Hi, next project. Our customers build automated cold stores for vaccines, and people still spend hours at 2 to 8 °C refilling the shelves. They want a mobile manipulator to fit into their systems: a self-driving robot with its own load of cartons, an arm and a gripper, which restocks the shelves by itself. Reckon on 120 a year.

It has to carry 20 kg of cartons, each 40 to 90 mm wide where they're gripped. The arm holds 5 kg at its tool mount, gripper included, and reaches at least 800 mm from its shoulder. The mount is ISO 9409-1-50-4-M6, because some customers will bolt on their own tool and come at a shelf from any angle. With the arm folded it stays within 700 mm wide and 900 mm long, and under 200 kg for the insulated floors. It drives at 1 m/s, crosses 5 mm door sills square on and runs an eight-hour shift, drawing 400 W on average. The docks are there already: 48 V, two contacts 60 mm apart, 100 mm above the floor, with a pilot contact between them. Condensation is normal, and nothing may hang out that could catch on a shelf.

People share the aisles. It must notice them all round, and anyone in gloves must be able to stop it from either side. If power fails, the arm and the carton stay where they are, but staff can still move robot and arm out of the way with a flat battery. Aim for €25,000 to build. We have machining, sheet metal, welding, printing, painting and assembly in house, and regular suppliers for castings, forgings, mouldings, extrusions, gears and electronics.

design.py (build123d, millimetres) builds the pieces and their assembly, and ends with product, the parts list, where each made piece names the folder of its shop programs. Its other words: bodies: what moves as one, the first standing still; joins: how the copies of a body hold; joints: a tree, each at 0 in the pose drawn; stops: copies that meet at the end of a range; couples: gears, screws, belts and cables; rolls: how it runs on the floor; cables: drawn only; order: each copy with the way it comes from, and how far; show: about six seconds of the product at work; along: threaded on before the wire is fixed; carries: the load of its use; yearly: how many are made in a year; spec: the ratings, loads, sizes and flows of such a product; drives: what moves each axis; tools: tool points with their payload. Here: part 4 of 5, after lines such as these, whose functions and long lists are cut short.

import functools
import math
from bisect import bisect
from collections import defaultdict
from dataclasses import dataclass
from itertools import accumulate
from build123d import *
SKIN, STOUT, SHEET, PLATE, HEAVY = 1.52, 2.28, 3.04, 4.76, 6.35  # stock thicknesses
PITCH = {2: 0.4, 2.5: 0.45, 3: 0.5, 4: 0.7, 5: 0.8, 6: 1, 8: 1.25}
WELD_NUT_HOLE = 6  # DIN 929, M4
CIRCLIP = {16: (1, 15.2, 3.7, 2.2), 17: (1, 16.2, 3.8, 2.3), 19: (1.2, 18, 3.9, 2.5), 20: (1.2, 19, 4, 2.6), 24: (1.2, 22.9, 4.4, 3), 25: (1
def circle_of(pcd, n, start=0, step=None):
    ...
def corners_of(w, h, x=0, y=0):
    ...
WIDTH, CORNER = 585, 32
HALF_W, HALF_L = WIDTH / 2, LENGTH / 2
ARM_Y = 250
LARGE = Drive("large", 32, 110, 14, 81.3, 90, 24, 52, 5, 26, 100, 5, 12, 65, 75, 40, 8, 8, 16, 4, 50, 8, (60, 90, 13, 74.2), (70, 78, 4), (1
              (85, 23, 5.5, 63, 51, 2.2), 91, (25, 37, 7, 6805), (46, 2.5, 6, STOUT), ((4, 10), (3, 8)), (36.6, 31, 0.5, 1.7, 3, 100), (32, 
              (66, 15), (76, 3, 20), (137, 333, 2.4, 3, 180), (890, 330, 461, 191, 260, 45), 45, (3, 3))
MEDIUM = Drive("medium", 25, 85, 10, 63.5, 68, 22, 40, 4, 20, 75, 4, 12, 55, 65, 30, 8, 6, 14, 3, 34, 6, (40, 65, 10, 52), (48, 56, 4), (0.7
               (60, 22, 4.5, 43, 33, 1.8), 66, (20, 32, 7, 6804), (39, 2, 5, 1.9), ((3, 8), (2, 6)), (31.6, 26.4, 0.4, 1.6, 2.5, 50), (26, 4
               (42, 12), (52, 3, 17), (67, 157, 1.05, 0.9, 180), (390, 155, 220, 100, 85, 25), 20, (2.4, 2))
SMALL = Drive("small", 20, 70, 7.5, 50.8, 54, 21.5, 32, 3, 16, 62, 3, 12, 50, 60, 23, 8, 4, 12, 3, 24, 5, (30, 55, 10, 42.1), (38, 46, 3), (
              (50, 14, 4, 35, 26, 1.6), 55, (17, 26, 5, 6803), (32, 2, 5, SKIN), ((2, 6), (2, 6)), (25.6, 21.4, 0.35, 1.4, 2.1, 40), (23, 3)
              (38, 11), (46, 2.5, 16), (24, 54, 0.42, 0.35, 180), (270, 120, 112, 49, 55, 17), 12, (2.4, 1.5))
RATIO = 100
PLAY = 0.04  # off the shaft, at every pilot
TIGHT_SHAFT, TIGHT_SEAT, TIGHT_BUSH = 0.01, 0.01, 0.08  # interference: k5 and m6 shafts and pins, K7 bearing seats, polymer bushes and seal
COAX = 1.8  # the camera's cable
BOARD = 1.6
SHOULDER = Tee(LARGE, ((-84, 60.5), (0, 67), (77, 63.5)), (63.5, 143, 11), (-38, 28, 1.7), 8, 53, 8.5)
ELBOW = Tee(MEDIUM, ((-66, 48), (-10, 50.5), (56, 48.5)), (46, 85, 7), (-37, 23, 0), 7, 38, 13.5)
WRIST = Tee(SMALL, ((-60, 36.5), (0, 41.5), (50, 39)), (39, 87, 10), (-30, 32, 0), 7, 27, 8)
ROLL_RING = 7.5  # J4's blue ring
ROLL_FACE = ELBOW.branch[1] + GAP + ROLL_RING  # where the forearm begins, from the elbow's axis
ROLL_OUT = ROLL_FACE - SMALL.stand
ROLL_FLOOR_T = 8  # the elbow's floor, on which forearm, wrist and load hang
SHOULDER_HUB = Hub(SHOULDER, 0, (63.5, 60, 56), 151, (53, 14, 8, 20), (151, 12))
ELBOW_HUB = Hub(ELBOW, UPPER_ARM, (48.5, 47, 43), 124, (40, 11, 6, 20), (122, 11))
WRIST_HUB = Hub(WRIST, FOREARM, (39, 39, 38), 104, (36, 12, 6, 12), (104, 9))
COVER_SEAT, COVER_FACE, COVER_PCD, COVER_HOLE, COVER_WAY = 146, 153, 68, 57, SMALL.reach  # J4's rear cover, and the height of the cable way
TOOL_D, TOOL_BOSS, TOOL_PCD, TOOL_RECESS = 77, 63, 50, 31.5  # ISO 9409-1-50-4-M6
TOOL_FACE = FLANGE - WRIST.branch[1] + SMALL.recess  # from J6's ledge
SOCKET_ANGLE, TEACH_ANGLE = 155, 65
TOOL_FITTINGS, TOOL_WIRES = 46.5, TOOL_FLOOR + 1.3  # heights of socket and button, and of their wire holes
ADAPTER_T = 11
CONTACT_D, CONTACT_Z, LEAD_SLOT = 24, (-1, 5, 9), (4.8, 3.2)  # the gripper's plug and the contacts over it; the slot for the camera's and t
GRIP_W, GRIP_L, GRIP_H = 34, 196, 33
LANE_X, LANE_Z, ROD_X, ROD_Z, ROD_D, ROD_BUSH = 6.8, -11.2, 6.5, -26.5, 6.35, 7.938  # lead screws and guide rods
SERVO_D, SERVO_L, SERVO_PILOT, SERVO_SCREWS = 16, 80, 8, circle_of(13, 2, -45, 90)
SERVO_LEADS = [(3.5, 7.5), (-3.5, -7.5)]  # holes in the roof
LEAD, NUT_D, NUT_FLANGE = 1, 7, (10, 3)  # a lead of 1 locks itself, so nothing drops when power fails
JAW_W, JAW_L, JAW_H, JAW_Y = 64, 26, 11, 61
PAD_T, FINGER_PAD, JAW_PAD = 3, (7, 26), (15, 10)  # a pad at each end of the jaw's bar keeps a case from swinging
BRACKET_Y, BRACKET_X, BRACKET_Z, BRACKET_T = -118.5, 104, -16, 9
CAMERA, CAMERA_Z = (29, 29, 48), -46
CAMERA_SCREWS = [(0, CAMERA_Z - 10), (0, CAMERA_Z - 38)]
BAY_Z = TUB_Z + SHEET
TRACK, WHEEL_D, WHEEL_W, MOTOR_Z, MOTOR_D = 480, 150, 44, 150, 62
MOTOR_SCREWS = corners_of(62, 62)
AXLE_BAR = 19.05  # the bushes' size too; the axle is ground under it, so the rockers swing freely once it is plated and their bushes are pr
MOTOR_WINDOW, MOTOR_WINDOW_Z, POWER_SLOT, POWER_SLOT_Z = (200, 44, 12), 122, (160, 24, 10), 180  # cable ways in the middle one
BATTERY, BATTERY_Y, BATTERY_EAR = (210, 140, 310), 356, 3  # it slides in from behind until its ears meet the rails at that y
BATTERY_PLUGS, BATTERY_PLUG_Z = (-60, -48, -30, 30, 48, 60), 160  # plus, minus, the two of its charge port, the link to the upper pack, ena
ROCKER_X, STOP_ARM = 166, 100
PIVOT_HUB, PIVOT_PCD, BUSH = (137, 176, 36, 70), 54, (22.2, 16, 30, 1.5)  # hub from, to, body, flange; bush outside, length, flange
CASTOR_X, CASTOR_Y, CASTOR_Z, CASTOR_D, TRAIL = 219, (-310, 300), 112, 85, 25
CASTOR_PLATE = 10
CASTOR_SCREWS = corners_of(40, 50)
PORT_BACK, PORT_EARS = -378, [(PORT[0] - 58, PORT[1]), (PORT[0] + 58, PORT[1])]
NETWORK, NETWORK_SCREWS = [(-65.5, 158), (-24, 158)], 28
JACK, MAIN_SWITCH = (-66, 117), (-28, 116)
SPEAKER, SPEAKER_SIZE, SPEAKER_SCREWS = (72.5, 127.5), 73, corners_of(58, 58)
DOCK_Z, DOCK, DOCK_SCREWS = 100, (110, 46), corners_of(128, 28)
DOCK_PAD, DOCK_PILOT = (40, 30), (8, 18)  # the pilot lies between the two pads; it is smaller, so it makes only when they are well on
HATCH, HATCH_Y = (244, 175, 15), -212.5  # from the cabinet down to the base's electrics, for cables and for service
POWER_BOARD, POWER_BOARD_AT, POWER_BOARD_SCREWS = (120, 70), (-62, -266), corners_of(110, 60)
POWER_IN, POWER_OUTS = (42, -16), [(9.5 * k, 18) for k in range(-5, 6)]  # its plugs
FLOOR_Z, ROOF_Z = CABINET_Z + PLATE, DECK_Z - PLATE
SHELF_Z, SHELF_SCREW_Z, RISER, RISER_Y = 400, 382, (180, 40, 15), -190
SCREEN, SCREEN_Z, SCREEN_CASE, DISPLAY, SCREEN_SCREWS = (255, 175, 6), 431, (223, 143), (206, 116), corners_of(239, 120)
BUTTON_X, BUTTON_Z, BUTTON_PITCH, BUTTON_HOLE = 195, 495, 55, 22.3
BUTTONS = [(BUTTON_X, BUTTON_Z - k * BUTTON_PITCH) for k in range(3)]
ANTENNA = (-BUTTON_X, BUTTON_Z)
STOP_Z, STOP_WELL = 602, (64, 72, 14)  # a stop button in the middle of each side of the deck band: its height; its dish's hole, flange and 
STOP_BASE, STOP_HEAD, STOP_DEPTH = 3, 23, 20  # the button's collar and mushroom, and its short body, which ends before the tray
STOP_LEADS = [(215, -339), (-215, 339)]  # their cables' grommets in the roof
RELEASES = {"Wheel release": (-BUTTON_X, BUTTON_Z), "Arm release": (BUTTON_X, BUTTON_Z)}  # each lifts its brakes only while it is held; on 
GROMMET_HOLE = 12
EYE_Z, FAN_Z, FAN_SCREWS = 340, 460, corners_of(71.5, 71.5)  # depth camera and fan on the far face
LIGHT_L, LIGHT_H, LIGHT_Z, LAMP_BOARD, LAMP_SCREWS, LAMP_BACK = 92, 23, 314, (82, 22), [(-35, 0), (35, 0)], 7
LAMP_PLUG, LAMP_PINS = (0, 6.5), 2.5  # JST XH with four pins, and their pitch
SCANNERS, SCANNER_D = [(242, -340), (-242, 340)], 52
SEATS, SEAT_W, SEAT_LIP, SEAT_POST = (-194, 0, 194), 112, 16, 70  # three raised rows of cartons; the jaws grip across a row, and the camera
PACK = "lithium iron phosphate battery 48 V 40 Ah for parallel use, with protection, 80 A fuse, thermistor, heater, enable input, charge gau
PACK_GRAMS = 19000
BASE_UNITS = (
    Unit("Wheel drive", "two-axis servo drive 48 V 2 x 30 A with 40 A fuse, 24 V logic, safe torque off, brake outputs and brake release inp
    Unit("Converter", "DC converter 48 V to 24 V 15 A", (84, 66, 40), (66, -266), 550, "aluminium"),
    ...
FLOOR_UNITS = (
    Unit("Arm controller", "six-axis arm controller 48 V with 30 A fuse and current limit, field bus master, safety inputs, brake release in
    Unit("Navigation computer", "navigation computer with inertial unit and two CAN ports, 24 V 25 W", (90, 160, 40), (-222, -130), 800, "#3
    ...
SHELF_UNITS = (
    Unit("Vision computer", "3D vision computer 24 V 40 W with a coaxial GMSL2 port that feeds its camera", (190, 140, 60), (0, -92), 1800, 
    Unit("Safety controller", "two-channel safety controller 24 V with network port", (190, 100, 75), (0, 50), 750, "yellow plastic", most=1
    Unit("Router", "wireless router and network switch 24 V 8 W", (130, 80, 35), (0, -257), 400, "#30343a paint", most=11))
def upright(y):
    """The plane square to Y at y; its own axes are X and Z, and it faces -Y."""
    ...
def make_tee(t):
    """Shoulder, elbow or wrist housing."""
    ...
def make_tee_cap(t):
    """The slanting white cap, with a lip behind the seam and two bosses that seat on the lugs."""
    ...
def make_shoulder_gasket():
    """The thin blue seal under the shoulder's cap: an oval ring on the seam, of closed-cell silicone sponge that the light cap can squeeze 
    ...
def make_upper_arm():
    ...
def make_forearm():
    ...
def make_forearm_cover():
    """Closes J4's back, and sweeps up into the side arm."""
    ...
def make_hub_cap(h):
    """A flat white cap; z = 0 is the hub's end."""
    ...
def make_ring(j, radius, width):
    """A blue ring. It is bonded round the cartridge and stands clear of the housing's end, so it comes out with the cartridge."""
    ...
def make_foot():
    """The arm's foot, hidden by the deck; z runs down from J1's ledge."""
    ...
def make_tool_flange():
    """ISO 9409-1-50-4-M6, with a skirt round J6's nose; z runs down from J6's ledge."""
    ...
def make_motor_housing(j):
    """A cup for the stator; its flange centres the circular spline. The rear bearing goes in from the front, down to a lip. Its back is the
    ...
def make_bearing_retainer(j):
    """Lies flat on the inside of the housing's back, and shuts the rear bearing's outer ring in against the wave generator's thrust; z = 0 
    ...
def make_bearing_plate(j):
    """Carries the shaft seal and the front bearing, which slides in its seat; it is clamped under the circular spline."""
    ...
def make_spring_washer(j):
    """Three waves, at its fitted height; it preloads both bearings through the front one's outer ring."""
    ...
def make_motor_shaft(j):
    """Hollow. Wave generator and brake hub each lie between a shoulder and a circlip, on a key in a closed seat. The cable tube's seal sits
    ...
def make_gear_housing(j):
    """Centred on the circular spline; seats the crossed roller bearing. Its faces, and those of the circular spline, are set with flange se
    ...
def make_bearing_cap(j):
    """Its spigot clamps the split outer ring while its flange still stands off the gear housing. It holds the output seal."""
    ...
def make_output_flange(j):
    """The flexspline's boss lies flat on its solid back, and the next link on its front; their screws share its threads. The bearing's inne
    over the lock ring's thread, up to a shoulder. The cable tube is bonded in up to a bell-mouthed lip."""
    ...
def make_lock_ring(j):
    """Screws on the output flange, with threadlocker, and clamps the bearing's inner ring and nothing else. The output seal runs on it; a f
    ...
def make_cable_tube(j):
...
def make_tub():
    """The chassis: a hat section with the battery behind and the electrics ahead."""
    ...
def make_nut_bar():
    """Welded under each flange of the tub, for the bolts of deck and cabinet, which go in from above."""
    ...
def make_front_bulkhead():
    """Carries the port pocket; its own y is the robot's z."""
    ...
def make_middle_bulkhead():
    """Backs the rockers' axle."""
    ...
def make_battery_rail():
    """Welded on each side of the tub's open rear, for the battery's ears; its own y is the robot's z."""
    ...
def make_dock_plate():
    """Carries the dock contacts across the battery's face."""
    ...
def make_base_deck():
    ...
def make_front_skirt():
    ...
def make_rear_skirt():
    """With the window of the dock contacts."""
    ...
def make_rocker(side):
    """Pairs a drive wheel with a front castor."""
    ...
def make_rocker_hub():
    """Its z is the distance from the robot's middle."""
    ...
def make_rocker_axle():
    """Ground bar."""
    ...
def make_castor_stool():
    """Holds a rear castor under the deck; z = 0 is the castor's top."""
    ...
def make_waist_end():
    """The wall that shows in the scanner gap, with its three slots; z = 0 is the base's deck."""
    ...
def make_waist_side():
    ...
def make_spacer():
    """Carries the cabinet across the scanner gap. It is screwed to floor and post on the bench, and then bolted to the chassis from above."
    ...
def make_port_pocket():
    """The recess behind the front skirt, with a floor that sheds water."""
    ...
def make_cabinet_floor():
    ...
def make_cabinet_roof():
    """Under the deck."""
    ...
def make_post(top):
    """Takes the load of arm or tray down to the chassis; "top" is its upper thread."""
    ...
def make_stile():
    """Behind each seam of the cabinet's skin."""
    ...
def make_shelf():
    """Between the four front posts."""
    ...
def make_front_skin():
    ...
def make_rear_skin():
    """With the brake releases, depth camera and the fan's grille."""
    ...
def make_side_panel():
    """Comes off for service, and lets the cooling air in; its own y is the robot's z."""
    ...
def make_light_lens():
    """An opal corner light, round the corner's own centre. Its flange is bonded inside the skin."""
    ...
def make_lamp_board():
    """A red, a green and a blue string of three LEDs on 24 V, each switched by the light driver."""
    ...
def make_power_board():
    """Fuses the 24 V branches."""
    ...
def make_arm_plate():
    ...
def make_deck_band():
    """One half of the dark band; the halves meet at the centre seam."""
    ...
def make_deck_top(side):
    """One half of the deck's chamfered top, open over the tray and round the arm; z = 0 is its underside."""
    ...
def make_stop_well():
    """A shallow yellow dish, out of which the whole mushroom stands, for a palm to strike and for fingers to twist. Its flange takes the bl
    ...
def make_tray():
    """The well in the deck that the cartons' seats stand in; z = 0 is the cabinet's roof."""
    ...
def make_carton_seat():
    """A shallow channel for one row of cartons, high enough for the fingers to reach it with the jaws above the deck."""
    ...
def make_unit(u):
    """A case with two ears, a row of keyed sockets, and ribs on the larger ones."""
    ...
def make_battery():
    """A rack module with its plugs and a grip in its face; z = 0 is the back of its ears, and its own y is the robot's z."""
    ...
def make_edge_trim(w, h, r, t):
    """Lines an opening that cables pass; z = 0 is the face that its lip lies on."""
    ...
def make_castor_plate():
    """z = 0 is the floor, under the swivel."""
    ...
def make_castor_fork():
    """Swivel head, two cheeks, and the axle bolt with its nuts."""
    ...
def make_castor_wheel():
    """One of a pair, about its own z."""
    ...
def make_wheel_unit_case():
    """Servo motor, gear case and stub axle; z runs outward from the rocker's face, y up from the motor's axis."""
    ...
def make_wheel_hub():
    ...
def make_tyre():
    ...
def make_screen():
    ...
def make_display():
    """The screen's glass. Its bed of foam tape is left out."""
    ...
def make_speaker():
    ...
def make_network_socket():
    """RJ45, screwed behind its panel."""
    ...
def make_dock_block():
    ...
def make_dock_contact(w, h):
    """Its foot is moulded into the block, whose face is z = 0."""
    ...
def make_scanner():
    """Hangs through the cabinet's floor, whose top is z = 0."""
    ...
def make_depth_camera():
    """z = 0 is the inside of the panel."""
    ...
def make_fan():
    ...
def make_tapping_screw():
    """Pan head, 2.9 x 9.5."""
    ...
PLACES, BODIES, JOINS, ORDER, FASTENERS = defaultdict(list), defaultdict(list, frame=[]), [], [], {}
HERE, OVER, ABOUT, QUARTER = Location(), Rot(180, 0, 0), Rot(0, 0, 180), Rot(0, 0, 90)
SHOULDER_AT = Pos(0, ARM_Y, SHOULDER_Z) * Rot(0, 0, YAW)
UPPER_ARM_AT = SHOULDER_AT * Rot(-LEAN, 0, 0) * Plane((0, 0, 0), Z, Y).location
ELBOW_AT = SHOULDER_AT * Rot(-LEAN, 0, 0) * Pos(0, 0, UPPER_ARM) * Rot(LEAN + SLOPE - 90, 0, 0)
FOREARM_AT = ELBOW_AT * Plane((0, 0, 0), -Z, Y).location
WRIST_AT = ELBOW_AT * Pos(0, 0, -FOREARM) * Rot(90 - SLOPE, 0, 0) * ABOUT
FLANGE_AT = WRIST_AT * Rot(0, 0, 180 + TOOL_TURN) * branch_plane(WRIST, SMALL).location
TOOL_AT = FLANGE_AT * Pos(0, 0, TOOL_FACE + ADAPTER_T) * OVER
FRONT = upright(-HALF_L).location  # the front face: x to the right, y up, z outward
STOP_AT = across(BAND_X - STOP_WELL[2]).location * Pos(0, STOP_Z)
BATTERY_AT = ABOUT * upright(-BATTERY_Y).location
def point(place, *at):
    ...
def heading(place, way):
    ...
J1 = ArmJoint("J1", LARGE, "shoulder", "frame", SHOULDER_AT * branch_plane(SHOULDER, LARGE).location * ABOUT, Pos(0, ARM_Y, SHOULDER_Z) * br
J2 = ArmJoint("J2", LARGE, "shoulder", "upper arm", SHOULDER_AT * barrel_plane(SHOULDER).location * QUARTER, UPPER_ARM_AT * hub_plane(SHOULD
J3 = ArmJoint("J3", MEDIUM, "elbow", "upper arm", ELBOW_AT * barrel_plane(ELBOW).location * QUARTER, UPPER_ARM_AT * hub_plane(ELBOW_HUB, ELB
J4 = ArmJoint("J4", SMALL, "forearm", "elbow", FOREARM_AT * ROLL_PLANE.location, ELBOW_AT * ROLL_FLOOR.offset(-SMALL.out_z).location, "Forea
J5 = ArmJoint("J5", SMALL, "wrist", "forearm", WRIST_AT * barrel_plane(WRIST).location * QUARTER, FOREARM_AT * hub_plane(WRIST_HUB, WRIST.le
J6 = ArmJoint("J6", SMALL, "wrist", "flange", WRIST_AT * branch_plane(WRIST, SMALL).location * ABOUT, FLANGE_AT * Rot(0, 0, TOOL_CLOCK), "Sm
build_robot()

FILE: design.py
# ================================================================ Materials, finishes and what is bought
ALUMINIUM, ALUMINIUM_SHEET, CASTING, MILD, COLD_ROLLED, C45 = "aluminium 6061-T6", "aluminium 5052-H32", "aluminium A356", "mild steel S235", "steel DC01", "steel C45"
ALLOY = "alloy steel 42CrMo4"
GREY, WHITE, DARK, BLUE, BLACK = "#a9abad paint", "#e4e5e6 paint", "#3a3b3d paint", "#2c4f9e paint", "#1c1d1f paint"
MADE = (
    (CASTING, GREY, "Shoulder, Upper arm, Elbow, Forearm, Wrist"),
    ("resin", WHITE, "Shoulder cap, Elbow cap, Wrist cap, Shoulder hub cap, Elbow hub cap, Wrist hub cap, Port pocket"),
    ("resin", GREY, "Forearm cover, Socket guard"),
    ("resin", "yellow paint", "Stop well"),
    ("PETG", "#c3bdf0 plastic", "Light lens"),
    ("foam", "#2c4f9e plastic", "Shoulder gasket"),
    ("rubber NBR", "black rubber", "Finger pad"),
    ("rubber NBR", "#2c4f9e plastic", "Jaw pad"),
    (ALUMINIUM, BLUE, "Large ring, Medium ring, Small ring, Forearm ring, Jaw"),
    (ALUMINIUM, GREY, "Foot, Tool flange, Adapter, Side bracket, Camera mount"),
    (ALUMINIUM, "#6a6c70 paint", "Gripper body"),
    (ALUMINIUM, DARK, "Finger"),
    (ALUMINIUM, "aluminium", "Arm plate, Post, Front post, Stile, Spacer, Rocker hub, Dock plate, Servo mount"),
    (ALUMINIUM_SHEET, "aluminium", "Cabinet roof, Shelf, Tray, Carton seat"),
    (ALUMINIUM_SHEET, WHITE, "Base deck, Cabinet floor"),
    (MILD, BLACK, "Tub, Front bulkhead, Middle bulkhead, Battery rail, Nut bar, Left rocker, Right rocker"),
    (MILD, WHITE, "Front skirt, Rear skirt"),
    ("structural steel S355", BLACK, "Castor stool"),
    ("hardened shaft steel", "chrome", "Guide rod"),
    (ALLOY, "nickel", "Rocker axle"),
    (COLD_ROLLED, WHITE, "Waist end, Waist side, Front skin, Rear skin, Side panel"),
    (COLD_ROLLED, DARK, "Deck band"),
    ("ABS", "#3a3b3d plastic", "Left deck top, Right deck top"),
    ("FR4", "green plastic", "Lamp board, Power board"),
    *((material, finish, ", ".join(f"{size} {piece}" for size in ("Large", "Medium", "Small") for piece in pieces)) for material, finish, pieces in (
        (ALUMINIUM, "aluminium", ("motor housing", "bearing plate", "gear housing")),
        (ALLOY, "blackened steel", ("motor shaft",)),
        (C45, "blackened steel", ("bearing cap", "output flange", "lock ring")),
        (COLD_ROLLED, "blackened steel", ("bearing retainer",)),
        ("stainless steel 304", "stainless steel", ("cable tube",)))))


OWN_MATERIAL = {"winding_head": "copper", "Dock_contact": "copper", "Dock_pilot": "copper", "Lead_nut": "brass", "Wheel_hub": "aluminium", "Tyre": "TPU", "Castor_wheel": "PA6", "Display": "glass"}


def tapped(d, spots, z0, z1, male=False, pitch=None):
    return [{"male": male, "d": d, "pitch": pitch or PITCH[d], "from": [x, y, z0], "to": [x, y, z1]} for x, y in spots]


def bought(sold_as, material="steel", **parts):
    """The parts of one unit: each is (finish, grams), and its threads if it has any. A part's material is what most of it is made of."""
    return {name.replace("_", " "): {"bought": sold_as, "material": OWN_MATERIAL.get(name, material), "finish": finish, "grams": round(grams, 1), **({"threads": threads[0]} if threads else {})}
            for name, (finish, grams, *threads) in parts.items()}

def cartridge_units(j):
    gear, roller, stator, rotor, brake, board = j.grams
    motor, sizes = f"frameless torque motor {j.motor[0]} x {j.motor[1]}, 48 V, {j.rated[2]} N m, wound to reach {j.rated[4] * RATIO // 6} rpm at that torque", "{} x {} x {}".format
    units = {
        **bought(f"strain wave reducer, cup set {j.size}, {RATIO} to 1, with hollow, keyed wave generator and boss drilled to order",
                 circular_spline=("steel", 0.52 * gear), flexspline=("steel", 0.19 * gear), wave_generator=("steel", 0.29 * gear)),
        **bought(f"crossed roller bearing {sizes(*j.roller)}, split outer ring", roller_bearing_outer=("steel", 0.55 * roller), roller_bearing_inner=("steel", 0.45 * roller)),
        **bought(f"stator of {motor}", stator=("blackened steel", 0.7 * stator), winding_head=("copper", 0.15 * stator)),
        **bought(f"rotor of {motor}", rotor=("nickel", rotor)),
        **bought(f"spring-applied brake {j.brake[0]} with keyed, splined hub, 24 V, {j.rated[3]} N m",
                 brake=("blackened steel", 0.85 * brake), brake_hub=("steel", 0.06 * j.ball[0] * (j.rear_z - j.hub_z)), brake_disc=("#6b5236 plastic", 0.05 * brake)),
        **bought(f"lacquered, ring-shaped servo drive {j.case - 2}, 48 V {j.amps} A, with 24 V logic, field bus, safe torque off, a brake output, fused tool outputs, and two absolute encoder heads", "FR4",
                 drive_board=("green plastic", board), encoder_reader=("black plastic", 0.5)),
        **bought(f"magnetic encoder ring on hub, bore {j.ball[0]}", motor_encoder_ring=("#4a3b35 plastic", 0.7 * j.ball[0])),
        **bought(f"magnetic encoder ring on hub, bore {j.tube[0]}", output_encoder_ring=("#4a3b35 plastic", j.tube[0] / 3)),
        **bought(f"lip seal {sizes(*j.seal)}, NBR", "rubber NBR", output_seal=("black rubber", j.seal[0] / 25)),
        **bought(f"lip seal {sizes(j.ball[0], *j.lip)}, NBR", "rubber NBR", shaft_seal=("black rubber", j.ball[0] / 25)),
        **bought(f"lip seal {sizes(j.tube[0], *j.tube_lip)}, NBR", "rubber NBR", tube_seal=("black rubber", j.tube[0] / 40)),
        **bought(f"sealed thin-section ball bearing {j.tail[2]}, {sizes(j.tube[0], *j.tail[:2])}", tube_bearing_outer=("steel", 0.13 * j.tail[0]), tube_bearing_inner=("steel", 0.06 * j.tail[0])),
        "spring washer": {"bought": f"wave spring washer {sizes(*j.spring[:3])}, {j.spring[4]} high when free, {j.spring[5]} N", "material": "spring steel", "finish": "bright steel", "flexible": True},
        "ball bearing outer": {"bought": f"BEARING {j.ball[3]}"}, "ball bearing inner": {"bought": f"BEARING {j.ball[3]}"}}
    m, length = j.post[1:]
    standoff = bought(f"hexagon standoff M{m} x {length}, male and female", "brass", post=("brass", m * length / 16, tapped(m, [(0, 0)], 0, -6, True) + tapped(m, [(0, 0)], length, length - 6)))
    return {**{f"{j.name.title()} {name}": unit for name, unit in units.items()}, f"Standoff M{m}x{length}": standoff["post"]}


LOCK_THREADS = {f"{j.name.title()} {piece}": {"threads": tapped(j.roller[0], [(0, 0)], *ends, male, j.lock[0])} for j in (LARGE, MEDIUM, SMALL)
                for piece, ends, male in (("output flange", (j.out_z, sum(j.relief[1:])), True), ("lock ring", (j.cap_z, j.lock_z), False))}


def barrel(d):
    return tapped(d, [(0, 0)], 0, -10, True, 1)


BOUGHT = {
    **{piece: {"bought": standard} for piece, standard in FASTENERS.items()},
    "Tapping screw": {"bought": "TAPPING 2.9x9.5"},
    "Nut M4": {"bought": "ISO4032 M4"},
    **bought("hexagon weld nut M4, DIN 929", Weld_nut=("steel", 1.5, tapped(4, [(0, 0)], -0.55, 3.5))),
    **{f"Circlip {size}": {"bought": f"shaft circlip DIN 471 {size} x {t}, groove {groove} x {t + 0.1:.1f}", "material": "spring steel", "finish": "blackened spring steel", "flexible": True}
       for size, (t, groove, *_) in CIRCLIP.items()},
    **{f"Key {width}x{length}": {"bought": f"parallel key DIN 6885 A {width} x {width} x {length}", "material": C45, "finish": "bright steel"}
       for j in (LARGE, MEDIUM, SMALL) for width, length in j.key_sizes},
    **bought(f"hexagon standoff M4 x {SEAT_POST}, male and female", "aluminium",
             Seat_post=("aluminium", 9, tapped(4, [(0, 0)], 0, -8, True) + tapped(4, [(0, 0)], SEAT_POST, SEAT_POST - 6))),
    **bought("hexagon standoff M3 x 15 with a short stud", "brass", Board_pillar=("brass", 2.6, tapped(3, [(0, 0)], 0, -3, True) + tapped(3, [(0, 0)], 15, 9))),
    "Battery": {"bought": f"{PACK}, in a rack case with a fused charge port that blocks backflow", "finish": "#23406e paint", "grams": PACK_GRAMS},
    **{f"{place} trim": {"bought": f"self-adhesive rubber edge trim, cut for the {place.lower()}", "material": "rubber EPDM", "finish": "black rubber"}
       for place in ("Deck", "Floor", "Shelf", "Window", "Slot")},
    **cartridge_units(LARGE), **cartridge_units(MEDIUM), **cartridge_units(SMALL),
    **{u.name: {"bought": u.sold_as, "finish": u.finish, "grams": u.grams} for u in BASE_UNITS + FLOOR_UNITS + SHELF_UNITS},
    **{f"Panel nut M{d}": bought(f"panel nut M{d} x 1", nut=("nickel", d / 6, tapped(d, [(0, 0)], 0, 3, pitch=1)))["nut"] for d in (8, 20, 22)},
    **bought("wheel unit: servo motor 48 V 400 W with encoder and brake, gearbox 20 to 1, antistatic polyurethane wheel 150",
             Wheel_unit=("#26272a paint", 3900, tapped(6, MOTOR_SCREWS, 0, 12)), Wheel_hub=("aluminium", 1100), Tyre=("black rubber", 300)),
    **bought("twin-wheel swivel castor 85, 120 kg", Castor_plate=("zinc steel", 340, tapped(8, CASTOR_SCREWS, CASTOR_Z, CASTOR_Z - CASTOR_PLATE)),
             Castor_fork=("#77797c paint", 480), Castor_wheel=("black rubber", 170)),
    **bought("flanged polymer plain bearing 19.05 x 22.2 x 16", "acetal (POM)", Rocker_bush=("#d8cfa8 plastic", 3)),
    **bought("wrapped plain bearing 6.35 x 7.94 x 6.35, steel with a PTFE lining", Rod_bush=("steel", 0.8)),
    **bought("large washer 8.4 x 24 x 2, ISO 7093", Axle_washer=("zinc steel", 6)),
    **bought("rubber cable grommet 12, bore 9", "rubber EPDM", Grommet=("black rubber", 0.5)),
    **bought("rubber blanking plug 30", "rubber EPDM", Access_plug=("#a9abad plastic", 3)),
    **bought("servo actuator 16: brushless motor 48 V 12 W of 8 mN m, gearbox 4.4 to 1, thrust bearings, encoder, driver, lead screw 4 x 1 with a socket for a key, and flanged nut",
             Jaw_servo=("steel", 80, tapped(2, SERVO_SCREWS, 0, -4.5)), Lead_screw=("steel", 9), Lead_nut=("brass", 7)),
    **bought("tool contact block, twelve spring pins of 60 V 2 A and one coaxial contact", "PA6", Tool_contacts=("black plastic", 3)),
    **bought("tool plug, twelve pads of 60 V 2 A and one coaxial contact", "PA6", Tool_plug=("black plastic", 4)),
    **bought("parallel pin 6 x 16, ISO 2338, h8", Tool_pin=("steel", 3.5)),
    **bought("3D camera 12 V 4 W with one coaxial GMSL2 port for data and supply", "aluminium", Camera=("#c9cbcd paint", 120, [
        {"male": False, "d": 3, "pitch": PITCH[3], "from": [x, BRACKET_Y, z], "to": [x, BRACKET_Y + 6, z]} for x, z in CAMERA_SCREWS])),
    **bought("optical proximity sensor 6 x 16, 24 V", Carton_sensor=("stainless steel", 2.5)),
    **bought("eight-pin tool socket 24 V on its saddle", "PA6", Tool_socket=("#a9abad plastic", 2.5)),
    **bought("hand-guiding push button 24 V on its saddle", "PA6", Teach_pad=("#5a5c5f plastic", 0.8), Teach_button=("#a9abad plastic", 0.3)),
    **bought("touch screen 10 inch, 24 V 12 W, with brass inserts", "ABS", Screen=("#202124 plastic", 950, tapped(4, SCREEN_SCREWS, 0, 5.2)), Display=("#17304d plastic", 60)),
    **bought("ring-lit push button 22, 24 V", "PA6", Green_button=("#4fbf8f plastic", 22, barrel(22)), Red_button=("#c8505a plastic", 22, barrel(22)), Button_face=("#e4e5e6 plastic", 2)),
    **bought("emergency stop button 22 with a short body, twist to release, two break contacts, 24 V", "PA6", Stop_button=("yellow plastic", 45, barrel(22)), Stop_mushroom=("red plastic", 12)),
    **{name: {"bought": "flush push button 22, momentary, one make contact of 24 V 3 A and one positively opening break contact", "material": "PA6", "finish": "black plastic",
              "grams": 26, "threads": barrel(22)} for name in RELEASES},
    **bought("puck antenna 2.4 and 5 GHz", "ABS", Antenna=("black plastic", 30, barrel(22))),
    **bought("panel speaker 8 ohm 5 W with grille and brass inserts", "ABS", Speaker=("#85878a plastic", 110, tapped(3, SPEAKER_SCREWS, 0, 4.4))),
    **bought("network panel socket RJ45 with brass inserts", "PA6", Network_socket=("black plastic", 14, tapped(3, circle_of(NETWORK_SCREWS, 2), 0, -6))),
    **bought("service jack 24 V, panel mounting", "PA6", Service_jack=("black plastic", 2.5, barrel(8))),
    **bought("rotary switch 20, 60 V 5 A, panel mounting", "PA6", Main_switch=("black plastic", 26, barrel(20))),
    **bought("charging contact plate, 58 V 30 A, with a pilot contact", "PA6", Dock_block=("black plastic", 170), Dock_contact=("copper", 68), Dock_pilot=("copper", 9)),
    **bought("safety laser scanner 270 degrees with switched fields and network port, 24 V 4 W", "PC", Scanner=("black plastic", 230)),
    **bought("stereo depth camera 5 V 3 W", "aluminium", Depth_camera=("#26272a paint", 90, tapped(4, circle_of(108, 2), 0, -6))),
    **bought("fan 80 x 25, 24 V 2 W", "PBT-GF30", Fan=("black plastic", 85))}


# ================================================================ Cables
CABLES = []
POWER, LOW, SIGNAL, NET, WIRE, VIDEO = "orange rubber", "red rubber", "grey rubber", "blue rubber", "black rubber", "white rubber"
UNITS = {u.name: (u, z) for units, z in ((BASE_UNITS, BAY_Z), (FLOOR_UNITS, FLOOR_Z), (SHELF_UNITS, SHELF_Z)) for u in units}


def cable(d, finish, *runs, bend=3.1):
    """Straight runs, and bends of so many diameters' radius, through lists of corners; a body's name holds for the corners after it. The last list starts at its plug.
    Plugs and ties are left out."""
    body, corners = "frame", []
    for k, run in enumerate(runs):
        if isinstance(run, str):
            body = run
        else:
            corners += [(body, Vector(p)) for p in (run[::-1] if k == len(runs) - 1 else run)]
    ways = [(b - a).normalized() for (_, a), (_, b) in zip(corners, corners[1:])]
    through = [(*corners[0], ways[0])]
    for (body, p), before, after in zip(corners[1:], ways, ways[1:]):
        reach = bend * d * math.tan(math.radians(before.get_angle(after)) / 2)
        through += [(body, p - before * reach, before), (body, p + after * reach, after)] if reach > 0.3 else [(body, p, before)]
    through.append((*corners[-1], ways[-1]))
    CABLES.append({"d": d, "finish": finish, "through": [[body, [round(v, 2) for v in p], [round(v, 4) for v in way]] for body, p, way in through]})


def on(place, *points):
    return [point(place, *p) for p in points]


def socket(name, k, z):
    """From a unit's socket straight up to that height."""
    u, floor = UNITS[name]
    return on(Pos(*u.at) * Pos(*u.sockets[k]), (0, 0, floor + u.size[2] - 5), (0, 0, z))


def feed(spot, z):
    """From a plug of the power board straight up."""
    return on(Pos(*POWER_BOARD_AT) * Pos(*spot), (0, 0, BAY_Z + 15 + BOARD), (0, 0, z))


def riser(x, z0, z1, y=RISER_Y):
    return [(x, y, z0), (x, y, z1)]


def behind(place, spot, depth, run=25):
    """From the back of a fitting in a panel, straight inward."""
    return on(place * Pos(*spot), (0, 0, -depth), (0, 0, -depth - run))


def over_battery(x, start=None):
    """From a plug in the battery's face, or from another start below it, over its top and the wheel motors, to the slot in the middle bulkhead."""
    z = BAY_Z + BATTERY[1] + 10
    start = start or [(x, BATTERY_PLUG_Z, BATTERY_EAR - 5), (x, BATTERY_PLUG_Z, 28)]
    return [*on(BATTERY_AT, *start, (x, z, 28)), (-x, -20, z), (-x, -85, POWER_SLOT_Z + 1)]


def abreast(corners, offset):
    """The corners of a core that runs beside these, from that offset at the first."""
    corners, offset, beside = [Vector(p) for p in corners], Vector(offset), []
    ways = [(b - a).normalized() for a, b in zip(corners, corners[1:])]
    for p, before, after in zip(corners, [ways[0], *ways], [*ways, ways[-1]]):
        mitred = offset - before * (offset.dot(before + after) / before.dot(before + after))
        beside.append(p + mitred)
        offset = mitred - after * mitred.dot(after)
    return beside


def tube_plug(a, k, aside=0):
    """One core, from its socket on a drive board into the joint's tube."""
    j, (x, y), (u, v) = a.drive, a.drive.plugs[k], a.drive.lanes[k]
    return on(a.housing * Pos(aside, 0), (x, y, j.plug_z), (u, v, j.plug_z), (u, v, j.stack_z))


def past_tube(a, k, corners):
    """The same core on beside these corners, which begin along the joint's axis."""
    return abreast(corners, heading(a.housing, Vector(a.drive.lanes[k])))


def next_plug(a, k, run, corners):
    """One core, from its onward socket into the bundle, so far along the board, and on beside these corners."""
    j, (x, y), pitch = a.drive, a.drive.onward[k], a.drive.cores[0] + 0.1
    bundle = on(a.housing, (x + 16, -j.reach, j.plug_z - 0.4), (run, -j.reach, j.plug_z - 0.4)) + corners
    return on(a.housing, (x, y, j.plug_z), (x + 5, y, j.plug_z)) + abreast(bundle, heading(a.housing, Vector(0, *corners_of(pitch, pitch)[k])))


def through_hub(h, link, over):
    """From inside the tube, over the output screws and through the way, into the link."""
    radius, (y, _) = h.cap[0], h.way
    return on(link * Pos(h.x, 0, 0), (0, h.tee.out - 25, 0), (0, over, 0), *((h.toward * x, y + rise, 0) for x, rise in ((0.5 * radius, over - y), (radius - 7, 1), (radius + 20, -1))))


def wire_arm():
    """The harness is four loose, fine-stranded cores. They wind round each other in the tubes: a full turn over 110 takes up 0.6 of length, which the loops in tees and links give."""
    for a in (J1, J2, J3, J4, J5, J6):
        j, (x, y) = a.drive, a.drive.brake_lead
        for spot in j.leads:
            cable(j.cores[1], WIRE, a.fixed, on(a.housing, (*spot, j.stack_z - j.motor[2])), on(a.housing, (*spot, j.board_z + 4)))
        edge, z = j.brake[0] / j.post[0], j.back_z - 5.5
        cable(1.2, LOW, a.fixed, on(a.housing, (x * edge, y * edge, z)), on(a.housing, (x, y, j.board_z + 4), (x, y, z)))

    back, floor = COVER_FACE - 5, ROLL_FLOOR_T + 8 - ROLL_OUT
    out_of_j2 = through_hub(SHOULDER_HUB, UPPER_ARM_AT, 159.8) + on(UPPER_ARM_AT, (170, 125, 20))
    out_of_j3 = through_hub(ELBOW_HUB, UPPER_ARM_AT, 128) + on(UPPER_ARM_AT, (340, 115, -20))
    out_of_j4 = on(ELBOW_AT, (0, 0, -ROLL_OUT - 15), (0, 0, floor), (-40, 0, floor), (-40, 2, -14))
    out_of_j5 = through_hub(WRIST_HUB, FOREARM_AT, 110) + on(FOREARM_AT, (320, 90, -12))
    past_j4 = on(FOREARM_AT, (back + 12, 58, COVER_WAY), (205, 78, 10))
    for k, (finish, trunk, d) in enumerate(((POWER, LARGE.cores[0], SMALL.cores[0]), (WIRE, LARGE.cores[0], SMALL.cores[0]), (LOW, 1.5, 1.5), (NET, 2.4, 2.4))):
        foot = [point(J1.output, 0, 0, LARGE.boss_z), (0, ARM_Y, 528), (0, 173, 528), (0, 173, 378), *socket("Arm controller", 9, 378)[::-1]]
        cable(trunk, finish, past_tube(J1, k, foot)[::-1], "shoulder", tube_plug(J1, k))
        cable(trunk, finish, "shoulder", next_plug(J1, k, 30, on(SHOULDER_AT, (-30, -26, -45))), next_plug(J2, k, 30, on(SHOULDER_AT, (-30, 24, 30), (-30, 14, 8))))
        cable(d, finish, "shoulder", tube_plug(J2, k), "upper arm", past_tube(J2, k, out_of_j2), past_tube(J3, k, out_of_j3)[::-1], "elbow", tube_plug(J3, k))
        cable(d, finish, "elbow", next_plug(J3, k, 26, on(ELBOW_AT, (-40, 14, 26), (-40, 10, 10))), past_tube(J4, k, out_of_j4)[::-1], "forearm", tube_plug(J4, k))
        cable(d, finish, "forearm", next_plug(J4, k, 36, past_j4), past_tube(J5, k, out_of_j5)[::-1], "wrist", tube_plug(J5, k))
        cable(d, finish, "wrist", next_plug(J5, k, 26, on(WRIST_AT, (-32, 8, 24), (-32, 5, 8))), next_plug(J6, k, 26, on(WRIST_AT, (-29, -10, -16))))

    # The camera's coaxial cable is one length from the vision computer to the tool contacts. It lies on each joint's axis, where it is twisted but not wound, and passes
    # through the middle of each drive board; no clip holds it there, so the twist spreads into the tees and links.
    contacts, aside = TOOL_FACE + ADAPTER_T - CONTACT_Z[2], COVER_WAY - 3.7
    cable(COAX, VIDEO, socket("Vision computer", 5, 538), [(0, ARM_Y, 538), point(J1.output, 0, 0, LARGE.boss_z)],
          "shoulder", on(SHOULDER_AT, (0, 0, -110), (0, 0, -56), (-18, 0, -48), (-18, 0, 0), (40, 0, 0)), "upper arm", out_of_j2, out_of_j3[::-1],
          "elbow", on(ELBOW_AT, (30, 0, 0), (-26, 0, 0), (-26, 0, floor)), out_of_j4[1::-1],
          "forearm", on(FOREARM_AT, (ROLL_FACE + 20, 0, 0), (COVER_FACE - 2.7, 0, 0), (COVER_FACE - 2.7, 12, aside), (back, 34, aside), (back + 12, 58, aside), (205, 78, 6)), out_of_j5[::-1],
          "wrist", on(WRIST_AT, (25, 0, 0), (-19, 0, 0), (-19, 0, -25), (0, 0, -25), (0, 0, -60)), "flange", on(J6.housing, (0, 0, contacts), (0, 0, SMALL.boss_z)), bend=5)

    for k, aside, finish, d in ((0, 0, POWER, 1.5), (1, 0.8, WIRE, 1.5), (1, -0.8, LOW, 1.5), (3, 0, NET, 2.4)):
        cable(d, finish, "wrist", tube_plug(J6, k, aside), "flange", on(J6.housing * Pos(aside, 0), *((*SMALL.lanes[k], z) for z in (contacts, SMALL.boss_z))))
    for angle, aside in ((SOCKET_ANGLE, -0.6), (TEACH_ANGLE, 0.6)):
        (x, y), (ex, ey) = circle_of(4.4, 1, angle)[0], circle_of(TOOL_D, 1, angle)[0]
        cable(1.2, SIGNAL, "wrist", tube_plug(J6, 2, aside), "flange", on(FLANGE_AT, (ex, ey, TOOL_WIRES), (x, y, TOOL_WIRES), (x, y, SMALL.boss_z)))

    for x, y in SERVO_LEADS:
        cable(2, POWER, "flange", on(TOOL_AT, (x, y, CONTACT_Z[0])), on(TOOL_AT, (x, y, LANE_Z + math.sqrt(SERVO_D ** 2 / 4 - (abs(x) - LANE_X) ** 2))))
    rim, top, arm = 0.4 - CONTACT_D / 2, (-8, BRACKET_Y + 12), BRACKET_Z + BRACKET_T + 0.8
    cable(COAX, VIDEO, "flange", on(TOOL_AT, (-1, rim, 1.5), (-1, -50, 1.5), (-5, -90, 2.5), (*top, 2.5)), on(TOOL_AT, (*top, CAMERA_Z)), bend=5)
    cable(1.2, SIGNAL, "flange", on(TOOL_AT, (1.4, rim, 1.5), (1.4, -50, 1.5), (13, -GRIP_L / 2 - 5, 2), (13, BRACKET_Y + 8, arm)), on(TOOL_AT, (BRACKET_X - 9, BRACKET_Y + 8, arm)))


def wire_body():
    rear, ports = ABOUT * FRONT, upright(PORT_BACK).location
    plus, minus, *charge, link, enable = BATTERY_PLUGS
    cable(6, POWER, over_battery(plus), socket("Fuse block", 1, POWER_SLOT_Z + 1))
    cable(6, WIRE, over_battery(minus), socket("Fuse block", 0, POWER_SLOT_Z + 1))
    cable(3, SIGNAL, over_battery(enable), [(-enable, -260, POWER_SLOT_Z + 1)], behind(ports, MAIN_SWITCH, 22, 30))
    for finish, k, stud, y, top, z in ((POWER, 8, 1, 215, 526, 330), (WIRE, 7, 0, 205, 534, 360)):
        cable(6, finish, socket("Upper battery", k, top), [(122, y, top), (122, y, z), (122, -170, z)], socket("Fuse block", stud, z))
    cable(3, SIGNAL, over_battery(link), riser(-link, POWER_SLOT_Z + 1, 362, -140), [(-121, -140, 362), (-121, 205, 362), (-121, 205, 522)], socket("Upper battery", 2, 522))
    cable(3, SIGNAL, socket("Upper battery", 1, 516), [(-129, 195, 516), (-129, 195, 332), (-183.5, 195, 332)], socket("Navigation computer", 7, 332))
    cable(3, SIGNAL, over_battery(0, [(0, DOCK_Z + DOCK[1] / 2, 28)]), [(0, -125, POWER_SLOT_Z + 1)], riser(24, POWER_SLOT_Z + 1, 510, -178), socket("Safety controller", 14, 510))
    for finish, x in zip((POWER, WIRE), charge):
        cable(5, finish, on(BATTERY_AT, (x, DOCK_Z + DOCK[1] / 2, 28)), on(BATTERY_AT, (x, BATTERY_PLUG_Z, BATTERY_EAR - 5), (x, BATTERY_PLUG_Z, 28)))
    cable(6, WIRE, socket("Fuse block", 2, 138), socket("Wheel drive", 7, 138))
    cable(6, WIRE, socket("Fuse block", 3, 386), socket("Arm controller", 5, 386))
    cable(6, POWER, socket("Fuse block", 4, 125), socket("Contactor B", 2, 125))
    cable(6, POWER, socket("Contactor B", 0, 122), socket("Contactor A", 2, 122))
    cable(6, POWER, socket("Contactor A", 0, 128), socket("Wheel drive", 9, 128))
    cable(6, POWER, socket("Contactor A", 0, 376), socket("Arm controller", 8, 376))
    for k in (0, 2):
        cable(3, POWER, socket("Contactor A", k, 114), socket("Precharge relay", k, 114))
    cable(4, POWER, socket("Fuse block", 5, 140), socket("Converter", 5, 140))
    cable(5, POWER, socket("Arm controller", 7, 366), [(140, -112, 366)], socket("Brake resistor", 1, 366))
    for hand, side, motor, encoder in (("left", -1, 3, 2), ("right", 1, 6, 5)):
        end = side * (ROCKER_X + HEAVY - 128)
        for d, finish, k, x, y, z in ((8, WIRE, motor, 8, 0, MOTOR_Z - 10), (5, SIGNAL, encoder, 22, 0, MOTOR_Z + 14)):
            cable(d, finish, socket("Wheel drive", k, MOTOR_WINDOW_Z + 13 - 2.5 * d), [(side * x, y, MOTOR_WINDOW_Z + 13 - 2.5 * d) for y in (-110, -60)], f"{hand} rocker",
                  [(end, y, z), (side * x, y, z)])

    cable(5, LOW, socket("Converter", 0, 110), feed(POWER_IN, 110))
    outs = iter(POWER_OUTS)
    cable(3, LOW, feed(next(outs), 124), riser(-100, 124, 330, -202), socket("Navigation computer", 4, 330))
    cable(3, LOW, feed(next(outs), 130), riser(-92, 130, 384), [(-92, 90, 384)], socket("Light driver", 0, 384))
    cable(3, LOW, feed(next(outs), 136), riser(-84, 136, 389), [(-84, 88, 389), (-84, 88, 347), (180, 88, 347)], socket("Release battery", 4, 347))
    cable(3, LOW, feed(next(outs), 142), riser(-76, 142, 500), [(-125, 0, 500), (-125, 170, 490), (-125, 230, 490), (-125, 360, FAN_Z + 22)], behind(rear, (36, FAN_Z + 22), SKIN + 25, 13.5))
    cable(4, LOW, feed(next(outs), 160), riser(-68, 160, 492), socket("Safety controller", 0, 492))
    cable(4, LOW, feed(next(outs), 164), riser(-52, 164, 482), socket("Vision computer", 0, 482))
    cable(3, LOW, feed(next(outs), 168), riser(-44, 168, 455), socket("Router", 0, 455))
    cable(3, LOW, feed(next(outs), 172), riser(-36, 172, 470), behind(FRONT, (-60, 470), 34))
    cable(3, LOW, feed(next(outs), 102), socket("Wheel drive", 4, 102))
    cable(3, LOW, feed(next(outs), 176), riser(-28, 176, 370), socket("Arm controller", 0, 370))
    cable(4, LOW, feed(next(outs), 180), riser(-12, 180, 374, -170), socket("Arm controller", 1, 374))

    for k, (side, end) in enumerate(((-1, -1), (-1, 1), (1, 1), (1, -1))):
        corner, z = Pos(side * (HALF_W - CORNER), end * (HALF_L - CORNER), LIGHT_Z + LAMP_PLUG[1]), LIGHT_Z + LAMP_PLUG[1]
        lamp = on(corner, *((-side * n, -end * n, 0) for n in ((LAMP_BACK + BOARD) / math.sqrt(2), 40)))
        output, (x, y, lane) = socket("Light driver", k + 2, z + 2 * end)
        corners = [*lamp, (side * 190, end * 270, lane), (side * 190, 108, lane), (x, 108, lane), (x, y, lane), output]
        for n, finish in enumerate((LOW, WIRE, WIRE, WIRE)):  # plus, and the returns of blue, green and red
            cable(1.3, finish, abreast(corners, Vector(-end, side).normalized() * (n - 1.5) * LAMP_PINS))
    cable(3, SIGNAL, socket("Navigation computer", 6, 326), [(-175, 96, 326), (-60, 96, 326)], socket("Light driver", 1, 326))
    for side, spot, drive, k, z, watch in zip((1, -1), RELEASES.values(), (("Wheel drive", 8), ("Arm controller", 2)), (1, 0), (352, 338), (16, 15)):
        switch, x = behind(rear, spot, 40, 45), side * BUTTON_X
        y, start = switch[1][1], socket("Release battery", k, z)
        cable(3, LOW, start, [(x + 6 * side, start[1][1] + 40 * (side > 0), z), (x + 6 * side, y, z)], on(Pos(6 * side, 0), *switch))
        cable(3, LOW, socket(*drive, 392), [(100 * side, 112, 392), (100 * side, 112, 354), (x - 6 * side, 112, 354), (x - 6 * side, y, 354)], on(Pos(-6 * side, 0), *switch))
        cable(3, SIGNAL, socket("Safety controller", watch, 514), [(x, 120, 514), (x, 280, BUTTON_Z + 6)], on(Pos(0, 0, 6), *switch))

    for k, (name, x, y) in enumerate((("Contactor A", 76, -190), ("Contactor B", 62, -200), ("Precharge relay", 52, -180))):
        cable(3, SIGNAL, socket(name, 1, 150 + 12 * k), riser(x, 150 + 12 * k, 490 + 4 * k, y), socket("Safety controller", 13 - k, 490 + 4 * k))
    cable(3, SIGNAL, socket("Wheel drive", 0, 145), riser(-20, 145, 498), socket("Safety controller", 3, 498))
    cable(4, SIGNAL, socket("Arm controller", 3, 380), riser(-4, 380, 504, -180), socket("Safety controller", 4, 504))
    for k, end, (x, y) in zip((10, 1), (HERE, ABOUT), STOP_LEADS):
        button = on(end * STOP_AT, (-10, 0, 4 - STOP_DEPTH), (-abs(y), 0, 4 - STOP_DEPTH))
        cable(4, SIGNAL, socket("Safety controller", k, 538), [(x / 2, y / 2, 538), (x, y, 538), (x, y, STOP_Z)], button)
    for k, port, (x, y) in zip((9, 2), (10, 2), SCANNERS):
        cable(4, SIGNAL, socket("Safety controller", k, 520), [(x, 8, 520)], [(x, y, FLOOR_Z + 30), (x, y, 360), (x, 0.8 * y, 440)])
        x += math.copysign(10, x)
        cable(4, NET, socket("Router", port, 506), [(x, -225 if y < 0 else -200, 506)], [(x, y, FLOOR_Z + 30), (x, y, 360), (x, 0.9 * y, 440)])
    for k, spot in enumerate(BUTTONS):
        cable(3, SIGNAL, socket("Safety controller", 6 + k, 526 + 3 * k), [(BUTTON_X + 5 * k, -200, 526 + 3 * k)], behind(FRONT, spot, 38, 20))

    cable(4, NET, socket("Router", 9, 488), socket("Vision computer", 9, 488))
    cable(4, NET, socket("Router", 8, 476), riser(60, 476, 374), socket("Arm controller", 6, 374))
    cable(4, NET, socket("Router", 7, 466), riser(44, 466, 356), socket("Navigation computer", 5, 356))
    cable(4, NET, socket("Router", 6, 512), socket("Safety controller", 5, 512))
    cable(4, NET, socket("Router", 5, 460), behind(FRONT, (0, 460), 34, 20))
    cable(3, WIRE, socket("Router", 1, 512), [(-120, -325, 512)], behind(FRONT, ANTENNA, 14, 40))
    for k, spot in zip((3, 4), NETWORK):
        cable(4, NET, socket("Router", k, 474), riser(8 * k - 20, 474, 190), behind(ports, spot, 30.5, 30))
    cable(3, SIGNAL, socket("Navigation computer", 3, 336), socket("Wheel drive", 1, 336))
    cable(3, SIGNAL, socket("Navigation computer", 2, 342), riser(-108, 342, JACK[1], -240), behind(ports, JACK, 14, 40))
    cable(3, SIGNAL, socket("Navigation computer", 1, 348), riser(30, 348, SPEAKER[1], -290), behind(FRONT, SPEAKER, 24, 40))
    cable(3, NET, socket("Navigation computer", 0, EYE_Z), [(-222, 222, EYE_Z), (-222, 361, EYE_Z)], behind(rear, (20, EYE_Z), 24, 15))


wire_arm()
wire_body()


def placed(piece, shape):
    return [place * shape for place in PLACES[piece]]


if __name__ == "__main__":
    assembly = Compound(children=[
        *placed("Tub", make_tub()),  # Tub
        *placed("Front bulkhead", make_front_bulkhead()),  # Front bulkhead
        *placed("Middle bulkhead", make_middle_bulkhead()),  # Middle bulkhead
        *placed("Battery rail", make_battery_rail()),  # Battery rail
        *placed("Nut bar", make_nut_bar()),  # Nut bar
        *placed("Window trim", make_edge_trim(*MOTOR_WINDOW, SHEET)),  # Window trim
        *placed("Slot trim", make_edge_trim(*POWER_SLOT, SHEET)),  # Slot trim
        *placed("Rocker axle", make_rocker_axle()),  # Rocker axle
        *placed("Wheel drive", make_unit(BASE_UNITS[0])),  # Wheel drive
        *placed("Converter", make_unit(BASE_UNITS[1])),  # Converter
        *placed("Contactor A", make_unit(BASE_UNITS[2])),  # Contactor A
        *placed("Contactor B", make_unit(BASE_UNITS[3])),  # Contactor B
        *placed("Precharge relay", make_unit(BASE_UNITS[4])),  # Precharge relay
        *placed("Fuse block", make_unit(BASE_UNITS[5])),  # Fuse block
        *placed("Board pillar", make_standoff(3, 15, 3)),  # Board pillar
        *placed("Power board", make_power_board()),  # Power board
        *placed("Port pocket", make_port_pocket()),  # Port pocket
        *placed("Service jack", make_panel_fitting(12, 2, 8, 14, 6)),  # Service jack
        *placed("Panel nut M8", make_panel_nut(8)),  # Panel nut M8
        *placed("Main switch", make_rotary_switch(20, 22)),  # Main switch
        *placed("Panel nut M20", make_panel_nut(20)),  # Panel nut M20
        *placed("Network socket", make_network_socket()),  # Network socket
        *placed("Left rocker", make_rocker(-1)),  # Left rocker
        *placed("Rocker hub", make_rocker_hub()),  # Rocker hub
        *placed("Rocker bush", make_sleeve(AXLE_BAR + 0.08, BUSH[0] + TIGHT_BUSH, *BUSH[1:])),  # Rocker bush
        *placed("Wheel unit", make_wheel_unit_case()),  # Wheel unit
        *placed("Wheel hub", make_wheel_hub()),  # Wheel hub
        *placed("Tyre", make_tyre()),  # Tyre
        *placed("Castor plate", make_castor_plate()),  # Castor plate
        *placed("Castor fork", make_castor_fork()),  # Castor fork
        *placed("Castor wheel", make_castor_wheel()),  # Castor wheel
        *placed("Axle washer", make_sleeve(8.4, 24, 2)),  # Axle washer
        *placed("Right rocker", make_rocker(1)),  # Right rocker
        *placed("Base deck", make_base_deck()),  # Base deck
        *placed("Deck trim", make_edge_trim(*HATCH, HEAVY)),  # Deck trim
        *placed("Castor stool", make_castor_stool()),  # Castor stool
        *placed("Waist end", make_waist_end()),  # Waist end
        *placed("Waist side", make_waist_side()),  # Waist side
        *placed("Spacer", make_spacer()),  # Spacer
        *placed("Battery", make_battery()),  # Battery
        *placed("Dock plate", make_dock_plate()),  # Dock plate
        *placed("Dock block", make_dock_block()),  # Dock block
        *placed("Dock contact", make_dock_contact(*DOCK_PAD)),  # Dock contact
        *placed("Dock pilot", make_dock_contact(*DOCK_PILOT)),  # Dock pilot
        *placed("Front skirt", make_front_skirt()),  # Front skirt
        *placed("Weld nut", make_nut(4, 9, 3.5, WELD_NUT_HOLE - 0.1)),  # Weld nut
        *placed("Rear skirt", make_rear_skirt()),  # Rear skirt
        *placed("Speaker", make_speaker()),  # Speaker
        *placed("Cabinet floor", make_cabinet_floor()),  # Cabinet floor
        *placed("Floor trim", make_edge_trim(*HATCH, PLATE)),  # Floor trim
        *placed("Stile", make_stile()),  # Stile
        *placed("Scanner", make_scanner()),  # Scanner
        *placed("Arm controller", make_unit(FLOOR_UNITS[0])),  # Arm controller
        *placed("Navigation computer", make_unit(FLOOR_UNITS[1])),  # Navigation computer
        *placed("Brake resistor", make_unit(FLOOR_UNITS[2])),  # Brake resistor
        *placed("Light driver", make_unit(FLOOR_UNITS[3])),  # Light driver
        *placed("Release battery", make_unit(FLOOR_UNITS[4])),  # Release battery
        *placed("Upper battery", make_unit(FLOOR_UNITS[5])),  # Upper battery

        *placed("Front post", make_post(5)),  # Front post
        *placed("Post", make_post(8)),  # Post
        *placed("Shelf", make_shelf()),  # Shelf
        *placed("Shelf trim", make_edge_trim(*RISER, SHEET)),  # Shelf trim
        *placed("Vision computer", make_unit(SHELF_UNITS[0])),  # Vision computer
        *placed("Safety controller", make_unit(SHELF_UNITS[1])),  # Safety controller
        *placed("Router", make_unit(SHELF_UNITS[2])),  # Router
        *placed("Cabinet roof", make_cabinet_roof()),  # Cabinet roof
        *placed("Shoulder", make_tee(SHOULDER)),  # Shoulder
        *placed("Large motor shaft", make_motor_shaft(LARGE)),  # Large motor shaft
        *placed("Large rotor", make_rotor(LARGE)),  # Large rotor
        *placed("Large ball bearing outer", make_ball_ring(*LARGE.ball[:3], True)),  # Large ball bearing outer
        *placed("Large ball bearing inner", make_ball_ring(*LARGE.ball[:3], False)),  # Large ball bearing inner
        *placed("Large tube seal", make_lip_seal(LARGE.tube[0], *LARGE.tube_lip)),  # Large tube seal
        *placed("Large bearing plate", make_bearing_plate(LARGE)),  # Large bearing plate
        *placed("Large shaft seal", make_lip_seal(LARGE.ball[0], *LARGE.lip)),  # Large shaft seal
        *placed("Large bearing cap", make_bearing_cap(LARGE)),  # Large bearing cap
        *placed("Large output seal", make_lip_seal(*LARGE.seal)),  # Large output seal
        *placed("Large gear housing", make_gear_housing(LARGE)),  # Large gear housing
        *placed("Large roller bearing outer", make_roller_outer(LARGE)),  # Large roller bearing outer
        *placed("Large roller bearing inner", make_roller_inner(LARGE)),  # Large roller bearing inner
        *placed("Large output flange", make_output_flange(LARGE)),  # Large output flange
        *placed("Large lock ring", make_lock_ring(LARGE)),  # Large lock ring
        *placed("Large flexspline", make_flexspline(LARGE)),  # Large flexspline
        *placed("Large cable tube", make_cable_tube(LARGE)),  # Large cable tube
        *placed("Large motor housing", make_motor_housing(LARGE)),  # Large motor housing
        *placed("Large bearing retainer", make_bearing_retainer(LARGE)),  # Large bearing retainer
        *placed("Large stator", make_stator(LARGE)),  # Large stator
        *placed("Large winding head", make_winding_head(LARGE)),  # Large winding head
        *placed("Large spring washer", make_spring_washer(LARGE)),  # Large spring washer
        *placed("Large wave generator", make_wave_generator(LARGE)),  # Large wave generator
        *placed("Large circular spline", make_circular_spline(LARGE)),  # Large circular spline
        *placed("Large ring", make_ring(LARGE, SHOULDER.barrel[2][1], SHOULDER.ring)),  # Large ring
        *placed("Large brake", make_brake_body(LARGE)),  # Large brake
        *placed("Large brake hub", make_brake_hub(LARGE)),  # Large brake hub
        *placed("Large brake disc", make_brake_disc(LARGE)),  # Large brake disc
        *placed("Large tube bearing outer", make_ball_ring(LARGE.tube[0], *LARGE.tail[:2], True)),  # Large tube bearing outer
        *placed("Large tube bearing inner", make_ball_ring(LARGE.tube[0], *LARGE.tail[:2], False)),  # Large tube bearing inner
        *placed("Large motor encoder ring", make_motor_encoder_ring(LARGE)),  # Large motor encoder ring
        *placed("Large output encoder ring", make_output_encoder_ring(LARGE)),  # Large output encoder ring
        *placed("Large drive board", make_drive_board(LARGE)),  # Large drive board
        *placed("Large encoder reader", make_encoder_reader(LARGE)),  # Large encoder reader
        *placed("Shoulder gasket", make_shoulder_gasket()),  # Shoulder gasket
        *placed("Shoulder cap", make_tee_cap(SHOULDER)),  # Shoulder cap
        *placed("Arm plate", make_arm_plate()),  # Arm plate
        *placed("Foot", make_foot()),  # Foot
        *placed("Front skin", make_front_skin()),  # Front skin
        *placed("Light lens", make_light_lens()),  # Light lens
        *placed("Lamp board", make_lamp_board()),  # Lamp board
        *placed("Tapping screw", make_tapping_screw()),  # Tapping screw
        *placed("Screen", make_screen()),  # Screen
        *placed("Display", make_display()),  # Display
        *placed("Green button", make_panel_fitting(29, 3, 22, 38, 22)),  # Green button
        *placed("Button face", make_disc(22, 2.5)),  # Button face
        *placed("Panel nut M22", make_panel_nut(22)),  # Panel nut M22
        *placed("Red button", make_panel_fitting(29, 3, 22, 38, 22)),  # Red button
        *placed("Antenna", make_panel_fitting(36, 12, 22, 14)),  # Antenna
        *placed("Rear skin", make_rear_skin()),  # Rear skin
        *placed("Wheel release", make_panel_fitting(29, 3, 22, 40)),  # Wheel release
        *placed("Arm release", make_panel_fitting(29, 3, 22, 40)),  # Arm release
        *placed("Stop button", make_panel_fitting(44, STOP_BASE, 22, STOP_DEPTH)),  # Stop button
        *placed("Stop mushroom", make_stop_mushroom()),  # Stop mushroom
        *placed("Depth camera", make_depth_camera()),  # Depth camera
        *placed("Fan", make_fan()),  # Fan
        *placed("Nut M4", make_nut(4, 7, 3.2)),  # Nut M4
        *placed("Side panel", make_side_panel()),  # Side panel
        *placed("Tray", make_tray()),  # Tray
        *placed("Seat post", make_standoff(4, SEAT_POST, 8)),  # Seat post
        *placed("Carton seat", make_carton_seat()),  # Carton seat
        *placed("Deck band", make_deck_band()),  # Deck band
        *placed("Left deck top", make_deck_top(-1)),  # Left deck top
        *placed("Right deck top", make_deck_top(1)),  # Right deck top
        *placed("Stop well", make_stop_well()),  # Stop well
        *placed("Upper arm", make_upper_arm()),  # Upper arm
        *placed("Shoulder hub cap", make_hub_cap(SHOULDER_HUB)),  # Shoulder hub cap
        *placed("Tool flange", make_tool_flange()),  # Tool flange
        *placed("Tool socket", make_tool_socket()),  # Tool socket
        *placed("Socket guard", make_socket_guard()),  # Socket guard
        *placed("Teach pad", make_teach_pad()),  # Teach pad
        *placed("Teach button", make_disc(10, 2)),  # Teach button
        *placed("Wrist", make_tee(WRIST)),  # Wrist
        *placed("Small motor shaft", make_motor_shaft(SMALL)),  # Small motor shaft
        *placed("Small rotor", make_rotor(SMALL)),  # Small rotor
        *placed("Small ball bearing outer", make_ball_ring(*SMALL.ball[:3], True)),  # Small ball bearing outer
        *placed("Small ball bearing inner", make_ball_ring(*SMALL.ball[:3], False)),  # Small ball bearing inner
        *placed("Small tube seal", make_lip_seal(SMALL.tube[0], *SMALL.tube_lip)),  # Small tube seal
        *placed("Small bearing plate", make_bearing_plate(SMALL)),  # Small bearing plate
        *placed("Small shaft seal", make_lip_seal(SMALL.ball[0], *SMALL.lip)),  # Small shaft seal
        *placed("Small bearing cap", make_bearing_cap(SMALL)),  # Small bearing cap
        *placed("Small output seal", make_lip_seal(*SMALL.seal)),  # Small output seal
        *placed("Small gear housing", make_gear_housing(SMALL)),  # Small gear housing
        *placed("Small roller bearing outer", make_roller_outer(SMALL)),  # Small roller bearing outer
        *placed("Small roller bearing inner", make_roller_inner(SMALL)),  # Small roller bearing inner
        *placed("Small output flange", make_output_flange(SMALL)),  # Small output flange
        *placed("Small lock ring", make_lock_ring(SMALL)),  # Small lock ring
        *placed("Small flexspline", make_flexspline(SMALL)),  # Small flexspline
        *placed("Small cable tube", make_cable_tube(SMALL)),  # Small cable tube
        *placed("Small motor housing", make_motor_housing(SMALL)),  # Small motor housing
        *placed("Small bearing retainer", make_bearing_retainer(SMALL)),  # Small bearing retainer
        *placed("Small stator", make_stator(SMALL)),  # Small stator
        *placed("Small winding head", make_winding_head(SMALL)),  # Small winding head
        *placed("Small spring washer", make_spring_washer(SMALL)),  # Small spring washer
        *placed("Small wave generator", make_wave_generator(SMALL)),  # Small wave generator
        *placed("Small circular spline", make_circular_spline(SMALL)),  # Small circular spline
        *placed("Small ring", make_ring(SMALL, WRIST.barrel[2][1], WRIST.ring)),  # Small ring
        *placed("Small brake", make_brake_body(SMALL)),  # Small brake
        *placed("Small brake hub", make_brake_hub(SMALL)),  # Small brake hub
        *placed("Small brake disc", make_brake_disc(SMALL)),  # Small brake disc
        *placed("Small tube bearing outer", make_ball_ring(SMALL.tube[0], *SMALL.tail[:2], True)),  # Small tube bearing outer
        *placed("Small tube bearing inner", make_ball_ring(SMALL.tube[0], *SMALL.tail[:2], False)),  # Small tube bearing inner
        *placed("Small motor encoder ring", make_motor_encoder_ring(SMALL)),  # Small motor encoder ring
        *placed("Small output encoder ring", make_output_encoder_ring(SMALL)),  # Small output encoder ring
        *placed("Small drive board", make_drive_board(SMALL)),  # Small drive board
        *placed("Small encoder reader", make_encoder_reader(SMALL)),  # Small encoder reader
        *placed("Wrist cap", make_tee_cap(WRIST)),  # Wrist cap
        *placed("Adapter", make_adapter()),  # Adapter
        *placed("Tool pin", make_dowel(6 - 2 * TIGHT_SHAFT, 16)),  # Tool pin
        *placed("Tool contacts", make_disc(CONTACT_D - 2 * PLAY, CONTACT_Z[2] - CONTACT_Z[1])),  # Tool contacts
        *placed("Tool plug", make_tool_plug()),  # Tool plug
        *placed("Gripper body", make_gripper_body()),  # Gripper body
        *placed("Servo mount", make_servo_mount()),  # Servo mount
        *placed("Grommet", make_sleeve(9, GROMMET_HOLE + 0.6, PLATE, 15, 1)),  # Grommet
        *placed("Jaw", make_jaw()),  # Jaw
        *placed("Rod bush", make_sleeve(ROD_D + 0.08, ROD_BUSH + TIGHT_BUSH / 2, ROD_D)),  # Rod bush
        *placed("Lead nut", make_sleeve(4.1, NUT_D - PLAY, JAW_L, *NUT_FLANGE)),  # Lead nut
        *placed("Finger", make_finger()),  # Finger
        *placed("Finger pad", make_pad(*FINGER_PAD)),  # Finger pad
        *placed("Jaw pad", make_pad(*JAW_PAD)),  # Jaw pad
        *placed("Guide rod", make_guide_rod()),  # Guide rod
        *placed("Jaw servo", make_jaw_servo()),  # Jaw servo
        *placed("Lead screw", make_lead_screw()),  # Lead screw
        *placed("Camera mount", make_camera_mount()),  # Camera mount
        *placed("Camera", make_camera()),  # Camera
        *placed("Side bracket", make_side_bracket()),  # Side bracket
        *placed("Carton sensor", make_disc(6, 16)),  # Carton sensor
        *placed("Forearm", make_forearm()),  # Forearm
        *placed("Forearm ring", make_ring(SMALL, ELBOW.branch[0], ROLL_RING)),  # Forearm ring
        *placed("Forearm cover", make_forearm_cover()),  # Forearm cover
        *placed("Wrist hub cap", make_hub_cap(WRIST_HUB)),  # Wrist hub cap
        *placed("Elbow", make_tee(ELBOW)),  # Elbow
        *placed("Access plug", make_access_plug()),  # Access plug
        *placed("Medium motor shaft", make_motor_shaft(MEDIUM)),  # Medium motor shaft
        *placed("Medium rotor", make_rotor(MEDIUM)),  # Medium rotor
        *placed("Medium ball bearing outer", make_ball_ring(*MEDIUM.ball[:3], True)),  # Medium ball bearing outer
        *placed("Medium ball bearing inner", make_ball_ring(*MEDIUM.ball[:3], False)),  # Medium ball bearing inner
